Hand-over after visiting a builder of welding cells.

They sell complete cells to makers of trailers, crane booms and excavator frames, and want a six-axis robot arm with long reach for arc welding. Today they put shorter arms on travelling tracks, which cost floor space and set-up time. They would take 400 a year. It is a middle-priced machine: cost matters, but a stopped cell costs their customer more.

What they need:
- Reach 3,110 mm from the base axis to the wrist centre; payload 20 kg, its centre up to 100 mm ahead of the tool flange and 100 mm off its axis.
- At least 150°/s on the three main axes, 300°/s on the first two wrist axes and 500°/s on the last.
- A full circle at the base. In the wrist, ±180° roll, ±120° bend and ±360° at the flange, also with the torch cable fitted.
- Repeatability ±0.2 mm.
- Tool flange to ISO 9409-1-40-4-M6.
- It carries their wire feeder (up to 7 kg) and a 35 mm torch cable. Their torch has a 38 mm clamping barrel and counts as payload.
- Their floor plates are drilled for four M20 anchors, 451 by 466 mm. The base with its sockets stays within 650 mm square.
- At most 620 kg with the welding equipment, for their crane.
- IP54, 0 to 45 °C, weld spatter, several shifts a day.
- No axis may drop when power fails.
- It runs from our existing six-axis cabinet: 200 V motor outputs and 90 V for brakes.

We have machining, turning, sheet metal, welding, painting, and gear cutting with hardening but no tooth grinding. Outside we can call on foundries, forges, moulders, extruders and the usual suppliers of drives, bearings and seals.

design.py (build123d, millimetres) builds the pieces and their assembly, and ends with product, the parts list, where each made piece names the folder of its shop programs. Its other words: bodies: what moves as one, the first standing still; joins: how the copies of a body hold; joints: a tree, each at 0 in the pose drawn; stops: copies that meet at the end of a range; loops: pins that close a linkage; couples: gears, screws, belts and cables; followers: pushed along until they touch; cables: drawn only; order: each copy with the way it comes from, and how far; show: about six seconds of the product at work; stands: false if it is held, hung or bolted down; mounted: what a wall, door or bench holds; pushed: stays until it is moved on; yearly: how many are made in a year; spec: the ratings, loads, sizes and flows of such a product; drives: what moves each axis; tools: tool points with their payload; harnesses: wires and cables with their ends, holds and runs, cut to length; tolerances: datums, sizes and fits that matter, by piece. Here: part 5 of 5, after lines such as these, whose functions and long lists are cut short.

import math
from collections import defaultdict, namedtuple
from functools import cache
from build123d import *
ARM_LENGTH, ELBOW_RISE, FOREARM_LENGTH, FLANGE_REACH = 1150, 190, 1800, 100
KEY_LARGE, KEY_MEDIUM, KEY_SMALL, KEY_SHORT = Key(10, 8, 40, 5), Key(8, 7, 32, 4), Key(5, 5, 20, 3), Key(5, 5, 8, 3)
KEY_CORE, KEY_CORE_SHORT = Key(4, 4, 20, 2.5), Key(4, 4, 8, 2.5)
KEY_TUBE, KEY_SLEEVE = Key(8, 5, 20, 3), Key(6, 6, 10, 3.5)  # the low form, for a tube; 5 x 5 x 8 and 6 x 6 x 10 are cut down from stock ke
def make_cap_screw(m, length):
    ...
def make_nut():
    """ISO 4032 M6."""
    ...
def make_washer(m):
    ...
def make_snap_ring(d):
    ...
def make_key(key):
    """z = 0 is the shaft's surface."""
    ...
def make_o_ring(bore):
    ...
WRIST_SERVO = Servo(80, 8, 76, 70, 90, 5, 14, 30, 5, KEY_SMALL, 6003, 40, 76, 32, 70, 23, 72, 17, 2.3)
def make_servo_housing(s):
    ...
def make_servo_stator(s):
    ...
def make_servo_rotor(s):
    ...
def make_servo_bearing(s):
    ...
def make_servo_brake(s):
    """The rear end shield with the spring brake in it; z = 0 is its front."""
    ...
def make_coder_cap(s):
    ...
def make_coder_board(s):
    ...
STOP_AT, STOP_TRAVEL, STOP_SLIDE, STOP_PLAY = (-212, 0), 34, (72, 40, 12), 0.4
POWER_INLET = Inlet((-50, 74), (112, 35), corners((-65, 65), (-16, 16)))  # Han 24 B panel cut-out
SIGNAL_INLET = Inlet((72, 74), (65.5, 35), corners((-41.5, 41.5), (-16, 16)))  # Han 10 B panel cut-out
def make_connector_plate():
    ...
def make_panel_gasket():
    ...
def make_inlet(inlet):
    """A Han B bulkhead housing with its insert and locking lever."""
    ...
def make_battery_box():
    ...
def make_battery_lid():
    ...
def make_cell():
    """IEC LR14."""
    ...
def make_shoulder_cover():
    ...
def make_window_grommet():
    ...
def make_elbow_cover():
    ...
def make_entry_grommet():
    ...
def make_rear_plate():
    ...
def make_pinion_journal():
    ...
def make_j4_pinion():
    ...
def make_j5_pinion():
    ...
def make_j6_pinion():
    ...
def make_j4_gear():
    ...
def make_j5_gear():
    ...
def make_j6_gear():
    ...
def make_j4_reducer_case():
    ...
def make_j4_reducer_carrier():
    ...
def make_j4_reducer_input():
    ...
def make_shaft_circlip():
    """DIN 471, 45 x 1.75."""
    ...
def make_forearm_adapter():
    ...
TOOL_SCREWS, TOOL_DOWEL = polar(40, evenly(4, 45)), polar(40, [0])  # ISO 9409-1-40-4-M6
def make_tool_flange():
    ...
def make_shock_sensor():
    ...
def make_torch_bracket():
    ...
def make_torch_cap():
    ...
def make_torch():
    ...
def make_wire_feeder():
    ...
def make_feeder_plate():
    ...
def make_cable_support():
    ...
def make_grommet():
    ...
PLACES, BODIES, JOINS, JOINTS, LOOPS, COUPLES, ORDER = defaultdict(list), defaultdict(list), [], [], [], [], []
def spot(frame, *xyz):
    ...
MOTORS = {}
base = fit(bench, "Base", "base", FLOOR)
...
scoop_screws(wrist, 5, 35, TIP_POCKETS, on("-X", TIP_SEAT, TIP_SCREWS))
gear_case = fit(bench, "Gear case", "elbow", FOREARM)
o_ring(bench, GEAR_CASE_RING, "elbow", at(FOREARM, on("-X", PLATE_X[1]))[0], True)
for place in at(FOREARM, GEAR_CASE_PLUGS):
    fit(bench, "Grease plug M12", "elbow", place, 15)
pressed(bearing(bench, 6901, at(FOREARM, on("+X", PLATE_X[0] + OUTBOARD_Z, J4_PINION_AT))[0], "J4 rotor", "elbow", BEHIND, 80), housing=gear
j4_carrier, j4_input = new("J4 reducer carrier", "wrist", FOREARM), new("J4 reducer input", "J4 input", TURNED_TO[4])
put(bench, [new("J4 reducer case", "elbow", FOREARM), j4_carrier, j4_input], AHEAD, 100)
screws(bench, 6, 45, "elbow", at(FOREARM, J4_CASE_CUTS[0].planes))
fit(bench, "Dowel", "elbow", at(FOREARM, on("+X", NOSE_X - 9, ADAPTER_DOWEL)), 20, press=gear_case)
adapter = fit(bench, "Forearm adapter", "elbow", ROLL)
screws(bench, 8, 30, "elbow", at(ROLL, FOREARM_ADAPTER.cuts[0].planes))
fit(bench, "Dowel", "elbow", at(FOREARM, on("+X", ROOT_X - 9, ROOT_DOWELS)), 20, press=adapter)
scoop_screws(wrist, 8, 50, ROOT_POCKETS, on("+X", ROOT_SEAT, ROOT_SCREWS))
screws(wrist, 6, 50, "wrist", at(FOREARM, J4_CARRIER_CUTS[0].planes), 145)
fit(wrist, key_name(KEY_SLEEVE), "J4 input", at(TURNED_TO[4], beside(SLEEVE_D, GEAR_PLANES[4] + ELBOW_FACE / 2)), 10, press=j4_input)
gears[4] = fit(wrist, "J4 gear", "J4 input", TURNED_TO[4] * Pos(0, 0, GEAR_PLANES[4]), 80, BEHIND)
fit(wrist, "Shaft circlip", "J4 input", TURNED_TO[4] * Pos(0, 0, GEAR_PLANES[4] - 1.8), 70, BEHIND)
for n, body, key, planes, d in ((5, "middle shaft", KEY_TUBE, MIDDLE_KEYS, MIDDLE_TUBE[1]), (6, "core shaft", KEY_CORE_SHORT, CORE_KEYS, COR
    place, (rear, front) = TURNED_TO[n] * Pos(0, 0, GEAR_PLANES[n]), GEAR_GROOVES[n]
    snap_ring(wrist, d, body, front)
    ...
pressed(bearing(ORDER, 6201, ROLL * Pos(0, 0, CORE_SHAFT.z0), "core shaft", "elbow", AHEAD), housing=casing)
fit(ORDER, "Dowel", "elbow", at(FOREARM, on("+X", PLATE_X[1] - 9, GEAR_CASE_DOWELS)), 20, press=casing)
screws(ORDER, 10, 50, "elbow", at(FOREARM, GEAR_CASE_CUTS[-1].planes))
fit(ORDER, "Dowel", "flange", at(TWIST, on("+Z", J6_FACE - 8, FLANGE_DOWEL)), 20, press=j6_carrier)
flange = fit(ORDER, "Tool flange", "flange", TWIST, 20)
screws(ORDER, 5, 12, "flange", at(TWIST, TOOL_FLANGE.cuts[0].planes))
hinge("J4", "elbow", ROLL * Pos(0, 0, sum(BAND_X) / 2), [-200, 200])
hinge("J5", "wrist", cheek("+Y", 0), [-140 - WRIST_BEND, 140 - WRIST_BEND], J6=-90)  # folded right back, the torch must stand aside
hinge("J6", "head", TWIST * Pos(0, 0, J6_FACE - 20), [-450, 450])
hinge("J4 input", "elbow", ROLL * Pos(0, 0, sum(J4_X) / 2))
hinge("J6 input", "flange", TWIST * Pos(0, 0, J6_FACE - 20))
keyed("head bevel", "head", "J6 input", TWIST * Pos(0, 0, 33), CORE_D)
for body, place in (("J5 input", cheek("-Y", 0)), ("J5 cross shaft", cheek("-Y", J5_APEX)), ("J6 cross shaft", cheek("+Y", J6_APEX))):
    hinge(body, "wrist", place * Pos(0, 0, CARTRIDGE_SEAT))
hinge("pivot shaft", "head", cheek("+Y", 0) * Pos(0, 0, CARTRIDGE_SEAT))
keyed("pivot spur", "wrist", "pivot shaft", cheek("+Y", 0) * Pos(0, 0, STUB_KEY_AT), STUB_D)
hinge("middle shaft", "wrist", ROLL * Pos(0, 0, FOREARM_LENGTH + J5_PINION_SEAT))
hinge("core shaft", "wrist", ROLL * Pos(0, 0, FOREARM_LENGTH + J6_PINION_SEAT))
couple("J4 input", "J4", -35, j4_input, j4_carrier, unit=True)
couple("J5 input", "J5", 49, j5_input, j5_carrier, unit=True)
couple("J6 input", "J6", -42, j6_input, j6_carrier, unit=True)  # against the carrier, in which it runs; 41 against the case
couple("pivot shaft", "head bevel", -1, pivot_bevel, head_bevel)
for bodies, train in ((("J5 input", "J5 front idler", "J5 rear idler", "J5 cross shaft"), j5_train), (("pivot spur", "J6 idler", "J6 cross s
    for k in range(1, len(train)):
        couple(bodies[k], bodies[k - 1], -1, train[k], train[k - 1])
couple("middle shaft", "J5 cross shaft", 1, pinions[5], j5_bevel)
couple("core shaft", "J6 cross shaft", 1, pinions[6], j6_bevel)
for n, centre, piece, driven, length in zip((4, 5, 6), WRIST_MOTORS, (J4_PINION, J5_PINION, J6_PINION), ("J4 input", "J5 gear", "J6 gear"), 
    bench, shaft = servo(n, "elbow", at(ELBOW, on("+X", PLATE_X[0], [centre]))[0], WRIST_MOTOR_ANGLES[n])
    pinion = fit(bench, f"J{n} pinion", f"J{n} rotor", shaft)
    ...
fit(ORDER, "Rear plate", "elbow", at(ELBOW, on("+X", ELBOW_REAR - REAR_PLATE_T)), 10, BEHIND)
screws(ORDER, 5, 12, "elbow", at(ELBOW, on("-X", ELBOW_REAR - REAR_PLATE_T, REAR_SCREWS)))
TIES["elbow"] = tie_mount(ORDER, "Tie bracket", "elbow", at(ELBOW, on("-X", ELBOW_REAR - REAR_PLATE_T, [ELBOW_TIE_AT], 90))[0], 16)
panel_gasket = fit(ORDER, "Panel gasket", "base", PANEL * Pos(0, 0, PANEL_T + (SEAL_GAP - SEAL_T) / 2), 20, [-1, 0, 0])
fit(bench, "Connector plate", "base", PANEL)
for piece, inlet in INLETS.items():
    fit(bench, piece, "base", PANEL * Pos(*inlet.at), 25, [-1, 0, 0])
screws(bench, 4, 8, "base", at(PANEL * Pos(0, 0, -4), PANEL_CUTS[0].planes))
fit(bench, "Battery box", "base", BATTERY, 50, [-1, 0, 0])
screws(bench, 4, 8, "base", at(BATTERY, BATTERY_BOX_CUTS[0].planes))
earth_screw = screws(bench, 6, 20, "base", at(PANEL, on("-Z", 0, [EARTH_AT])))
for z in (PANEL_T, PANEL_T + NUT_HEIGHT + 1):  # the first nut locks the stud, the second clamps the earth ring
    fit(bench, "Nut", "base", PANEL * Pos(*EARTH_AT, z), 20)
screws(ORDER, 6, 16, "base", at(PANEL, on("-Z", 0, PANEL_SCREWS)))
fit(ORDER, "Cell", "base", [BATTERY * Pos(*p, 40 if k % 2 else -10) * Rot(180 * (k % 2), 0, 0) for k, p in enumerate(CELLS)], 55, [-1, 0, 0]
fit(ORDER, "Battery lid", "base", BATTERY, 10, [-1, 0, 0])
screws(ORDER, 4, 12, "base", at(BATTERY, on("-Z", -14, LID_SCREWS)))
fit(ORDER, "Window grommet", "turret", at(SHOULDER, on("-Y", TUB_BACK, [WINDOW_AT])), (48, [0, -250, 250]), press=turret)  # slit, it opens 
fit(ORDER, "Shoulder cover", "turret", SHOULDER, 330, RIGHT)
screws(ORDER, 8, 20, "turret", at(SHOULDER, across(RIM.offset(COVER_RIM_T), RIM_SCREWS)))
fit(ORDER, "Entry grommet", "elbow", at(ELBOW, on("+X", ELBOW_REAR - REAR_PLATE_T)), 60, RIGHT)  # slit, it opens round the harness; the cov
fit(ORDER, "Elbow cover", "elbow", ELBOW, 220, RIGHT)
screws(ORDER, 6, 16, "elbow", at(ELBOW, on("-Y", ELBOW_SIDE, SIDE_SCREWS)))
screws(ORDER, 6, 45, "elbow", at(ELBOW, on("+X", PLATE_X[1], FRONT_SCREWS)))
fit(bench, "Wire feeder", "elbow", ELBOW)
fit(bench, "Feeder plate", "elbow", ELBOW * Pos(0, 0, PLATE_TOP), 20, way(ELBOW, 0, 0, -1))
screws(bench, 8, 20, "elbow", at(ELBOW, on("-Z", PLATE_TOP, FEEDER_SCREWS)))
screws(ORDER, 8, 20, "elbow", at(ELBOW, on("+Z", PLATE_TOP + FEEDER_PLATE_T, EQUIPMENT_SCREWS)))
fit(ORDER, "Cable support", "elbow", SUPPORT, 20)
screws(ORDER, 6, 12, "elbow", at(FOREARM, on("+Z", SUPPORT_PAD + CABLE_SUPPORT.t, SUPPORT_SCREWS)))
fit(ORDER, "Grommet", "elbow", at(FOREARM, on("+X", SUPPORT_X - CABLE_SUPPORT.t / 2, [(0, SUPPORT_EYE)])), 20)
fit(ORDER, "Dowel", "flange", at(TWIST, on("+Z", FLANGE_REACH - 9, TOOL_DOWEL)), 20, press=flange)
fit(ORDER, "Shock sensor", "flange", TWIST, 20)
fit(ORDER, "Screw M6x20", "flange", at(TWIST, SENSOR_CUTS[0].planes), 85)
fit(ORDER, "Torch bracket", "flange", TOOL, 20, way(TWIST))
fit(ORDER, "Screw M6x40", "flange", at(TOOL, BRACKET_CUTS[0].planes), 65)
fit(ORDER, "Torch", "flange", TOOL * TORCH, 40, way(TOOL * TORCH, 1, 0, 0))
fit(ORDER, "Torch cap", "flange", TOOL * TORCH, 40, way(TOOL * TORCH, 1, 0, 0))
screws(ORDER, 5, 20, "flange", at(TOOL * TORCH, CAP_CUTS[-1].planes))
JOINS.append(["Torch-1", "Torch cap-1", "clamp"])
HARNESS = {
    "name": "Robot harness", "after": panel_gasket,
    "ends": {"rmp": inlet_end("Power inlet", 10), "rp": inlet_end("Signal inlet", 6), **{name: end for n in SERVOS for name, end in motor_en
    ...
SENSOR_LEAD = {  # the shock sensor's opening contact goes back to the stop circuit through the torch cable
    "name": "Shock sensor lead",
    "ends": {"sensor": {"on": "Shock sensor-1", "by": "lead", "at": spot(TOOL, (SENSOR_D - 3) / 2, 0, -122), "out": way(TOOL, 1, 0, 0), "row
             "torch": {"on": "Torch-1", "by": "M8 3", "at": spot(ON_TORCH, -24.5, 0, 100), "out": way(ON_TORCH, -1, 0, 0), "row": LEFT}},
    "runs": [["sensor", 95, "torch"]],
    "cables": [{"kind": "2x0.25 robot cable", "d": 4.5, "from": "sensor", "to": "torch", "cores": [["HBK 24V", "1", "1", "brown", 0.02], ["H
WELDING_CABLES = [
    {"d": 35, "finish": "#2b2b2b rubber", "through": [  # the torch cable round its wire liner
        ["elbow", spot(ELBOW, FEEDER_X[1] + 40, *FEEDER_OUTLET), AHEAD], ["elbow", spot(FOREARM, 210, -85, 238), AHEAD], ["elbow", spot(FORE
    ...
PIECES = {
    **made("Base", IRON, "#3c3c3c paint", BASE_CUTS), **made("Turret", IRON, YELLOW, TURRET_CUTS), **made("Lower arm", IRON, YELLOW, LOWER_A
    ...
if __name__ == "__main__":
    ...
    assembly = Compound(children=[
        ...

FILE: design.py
        PLACES["J4 reducer carrier"][0] * make_j4_reducer_carrier(),  # J4 reducer carrier-1
        PLACES["J4 reducer input"][0] * make_j4_reducer_input(),  # J4 reducer input-1
        PLACES["J4 reducer case"][0] * make_j4_reducer_case(),  # J4 reducer case-1
        *[place * piece for piece in [make_cap_screw(6, 45)] for place in PLACES["Screw M6x45"]],  # Screw M6x45
        PLACES["Forearm adapter"][0] * make_forearm_adapter(),  # Forearm adapter-1
        *[place * piece for piece in [make_washer(8)] for place in PLACES["Washer M8"]],  # Washer M8
        *[place * piece for piece in [make_cap_screw(8, 50)] for place in PLACES["Screw M8x50"]],  # Screw M8x50
        *[place * piece for piece in [make_cap_screw(6, 50)] for place in PLACES["Screw M6x50"]],  # Screw M6x50
        PLACES["Key 6x6x10"][0] * make_key(KEY_SLEEVE),  # Key 6x6x10-1
        PLACES["J4 gear"][0] * make_j4_gear(),  # J4 gear-1
        PLACES["Shaft circlip"][0] * make_shaft_circlip(),  # Shaft circlip-1
        *[place * piece for piece in [make_snap_ring(30)] for place in PLACES["Snap ring 30"]],  # Snap ring 30
        PLACES["J5 gear"][0] * make_j5_gear(),  # J5 gear-1
        PLACES["Key 4x4x8"][0] * make_key(KEY_CORE_SHORT),  # Key 4x4x8-1
        PLACES["J6 gear"][0] * make_j6_gear(),  # J6 gear-1
        PLACES["Tool flange"][0] * make_tool_flange(),  # Tool flange-1
        *[place * piece for piece in [make_servo_housing(WRIST_SERVO)] for place in PLACES["Wrist servo housing"]],  # Wrist servo housing
        *[place * piece for piece in [make_servo_stator(WRIST_SERVO)] for place in PLACES["Wrist servo stator"]],  # Wrist servo stator
        *[place * piece for piece in [make_servo_rotor(WRIST_SERVO)] for place in PLACES["Wrist servo rotor"]],  # Wrist servo rotor
        *[place * piece for piece in [make_coder_cap(WRIST_SERVO)] for place in PLACES["Wrist coder cap"]],  # Wrist coder cap
        *[place * piece for piece in [make_coder_board(WRIST_SERVO)] for place in PLACES["Wrist coder board"]],  # Wrist coder board
        *[place * piece for piece in [make_servo_brake(WRIST_SERVO)] for place in PLACES["Wrist servo brake"]],  # Wrist servo brake
        *[place * piece for piece in [make_servo_bearing(WRIST_SERVO)] for place in PLACES["Wrist servo bearing"]],  # Wrist servo bearing
        *[place * piece for piece in [make_key(KEY_SMALL)] for place in PLACES["Key 5x5x20"]],  # Key 5x5x20
        *[place * piece for piece in [make_o_ring(72)] for place in PLACES["O-ring 72"]],  # O-ring 72
        PLACES["J4 pinion"][0] * make_j4_pinion(),  # J4 pinion-1
        PLACES["Pinion journal"][0] * make_pinion_journal(),  # Pinion journal-1
        PLACES["Screw M5x90"][0] * make_cap_screw(5, 90),  # Screw M5x90-1
        *[place * piece for piece in [make_cap_screw(5, 20)] for place in PLACES["Screw M5x20"]],  # Screw M5x20
        PLACES["J5 pinion"][0] * make_j5_pinion(),  # J5 pinion-1
        PLACES["Screw M5x45"][0] * make_cap_screw(5, 45),  # Screw M5x45-1
        PLACES["J6 pinion"][0] * make_j6_pinion(),  # J6 pinion-1
        PLACES["Rear plate"][0] * make_rear_plate(),  # Rear plate-1
        PLACES["Panel gasket"][0] * make_panel_gasket(),  # Panel gasket-1
        PLACES["Connector plate"][0] * make_connector_plate(),  # Connector plate-1
        PLACES["Power inlet"][0] * make_inlet(POWER_INLET),  # Power inlet-1
        PLACES["Signal inlet"][0] * make_inlet(SIGNAL_INLET),  # Signal inlet-1
        PLACES["Battery box"][0] * make_battery_box(),  # Battery box-1
        *[place * piece for piece in [make_nut()] for place in PLACES["Nut"]],  # Nut
        *[place * piece for piece in [make_cell()] for place in PLACES["Cell"]],  # Cell
        PLACES["Battery lid"][0] * make_battery_lid(),  # Battery lid-1
        PLACES["Window grommet"][0] * make_window_grommet(),  # Window grommet-1
        PLACES["Shoulder cover"][0] * make_shoulder_cover(),  # Shoulder cover-1
        PLACES["Entry grommet"][0] * make_entry_grommet(),  # Entry grommet-1
        PLACES["Elbow cover"][0] * make_elbow_cover(),  # Elbow cover-1
        PLACES["Wire feeder"][0] * make_wire_feeder(),  # Wire feeder-1
        PLACES["Feeder plate"][0] * make_feeder_plate(),  # Feeder plate-1
        PLACES["Cable support"][0] * make_cable_support(),  # Cable support-1
        PLACES["Grommet"][0] * make_grommet(),  # Grommet-1
        PLACES["Shock sensor"][0] * make_shock_sensor(),  # Shock sensor-1
        PLACES["Torch bracket"][0] * make_torch_bracket(),  # Torch bracket-1
        *[place * piece for piece in [make_cap_screw(6, 40)] for place in PLACES["Screw M6x40"]],  # Screw M6x40
        PLACES["Torch"][0] * make_torch(),  # Torch-1
        PLACES["Torch cap"][0] * make_torch_cap(),  # Torch cap-1
    ])

product = {
    "name": "Six-axis long-reach welding robot, 20 kg, 3110 mm", "yearly": 400,
    # Screws are set with thread locker, which also seals those that end in a grease room. The spigots of the motor plate, the cartridges
    # and the three wrist reducers are set in liquid gasket. Neither is listed as a join
    "pieces": PIECES, "bodies": dict(BODIES), "joins": JOINS, "loops": LOOPS, "couples": COUPLES, "order": ORDER,
    "followers": [{"joint": "stop slide", "between": [stop_slide, turret], "pushed": True}],
    "stops": [{"joint": "stop slide", "at": end, "between": [stop_slide, base]} for end in (-STOP_TRAVEL, STOP_TRAVEL)],
    "joints": sorted(JOINTS, key=lambda joint: "range" not in joint),
    # The J6 motor turns with J4 as well as with J5
    "drives": [{"joint": f"J{n}", "by": MOTORS[n][0][1:3], "rated": rated, "peak": peak, "speed": speed, "brake": True, **({"with": f"J{n - 1}"} if n > 4 else {})}
               for n, rated, peak, speed in ((1, 1960, 4900, 175), (2, 3540, 8800, 175), (3, 1230, 3100, 180), (4, 105, 270, 350), (5, 50, 100, 360), (6, 37, 74, 600))],
    "tools": [{"on": flange, "at": spot(TWIST, 0, 0, FLANGE_REACH), "payload_kg": 20}],
    # ISO 9409-1 asks for a round dowel hole beside the recess, so its place is held close to the recess.
    "tolerances": {"Tool flange": {"general": "ISO 2768-mK", "datums": [[0, 20, FLANGE_REACH], [0, 12.5, FLANGE_REACH - 3]],
                                   "features": [{"at": [*TOOL_DOWEL[0], FLANGE_REACH - 5], "size": "H7", "position": 0.02}]}},
    "harnesses": [HARNESS, SENSOR_LEAD], "cables": WELDING_CABLES,
    "stands": False, "mounted": [base],  # on four M20 anchors, which belong to the floor
    # The base, the gear rooms, the motors and their plugs are sealed; the two motor covers only guard against spatter.
    "spec": {"grams": 551000, "volts": 200, "ip": 54},  # 540 kg, and 11 kg of feeder, torch and their mounts
    "show": [{"move": {"J1": -25, "J2": 40, "J3": 5, "J4": -15, "J5": -40, "J6": -40}, "seconds": 1.5},
             {"move": {"J1": 20, "J2": 52, "J3": -14, "J4": 25, "J5": -30, "J6": 40}, "seconds": 2.5, "steady": True},
             {"move": {"J1": 35, "J2": 15, "J3": -10, "J4": -40, "J5": -145, "J6": 0}, "seconds": 1.5},
             {"move": {"J1": 0, "J2": 0, "J3": 0, "J4": 0, "J5": 0, "J6": 0}, "seconds": 1.5}]}
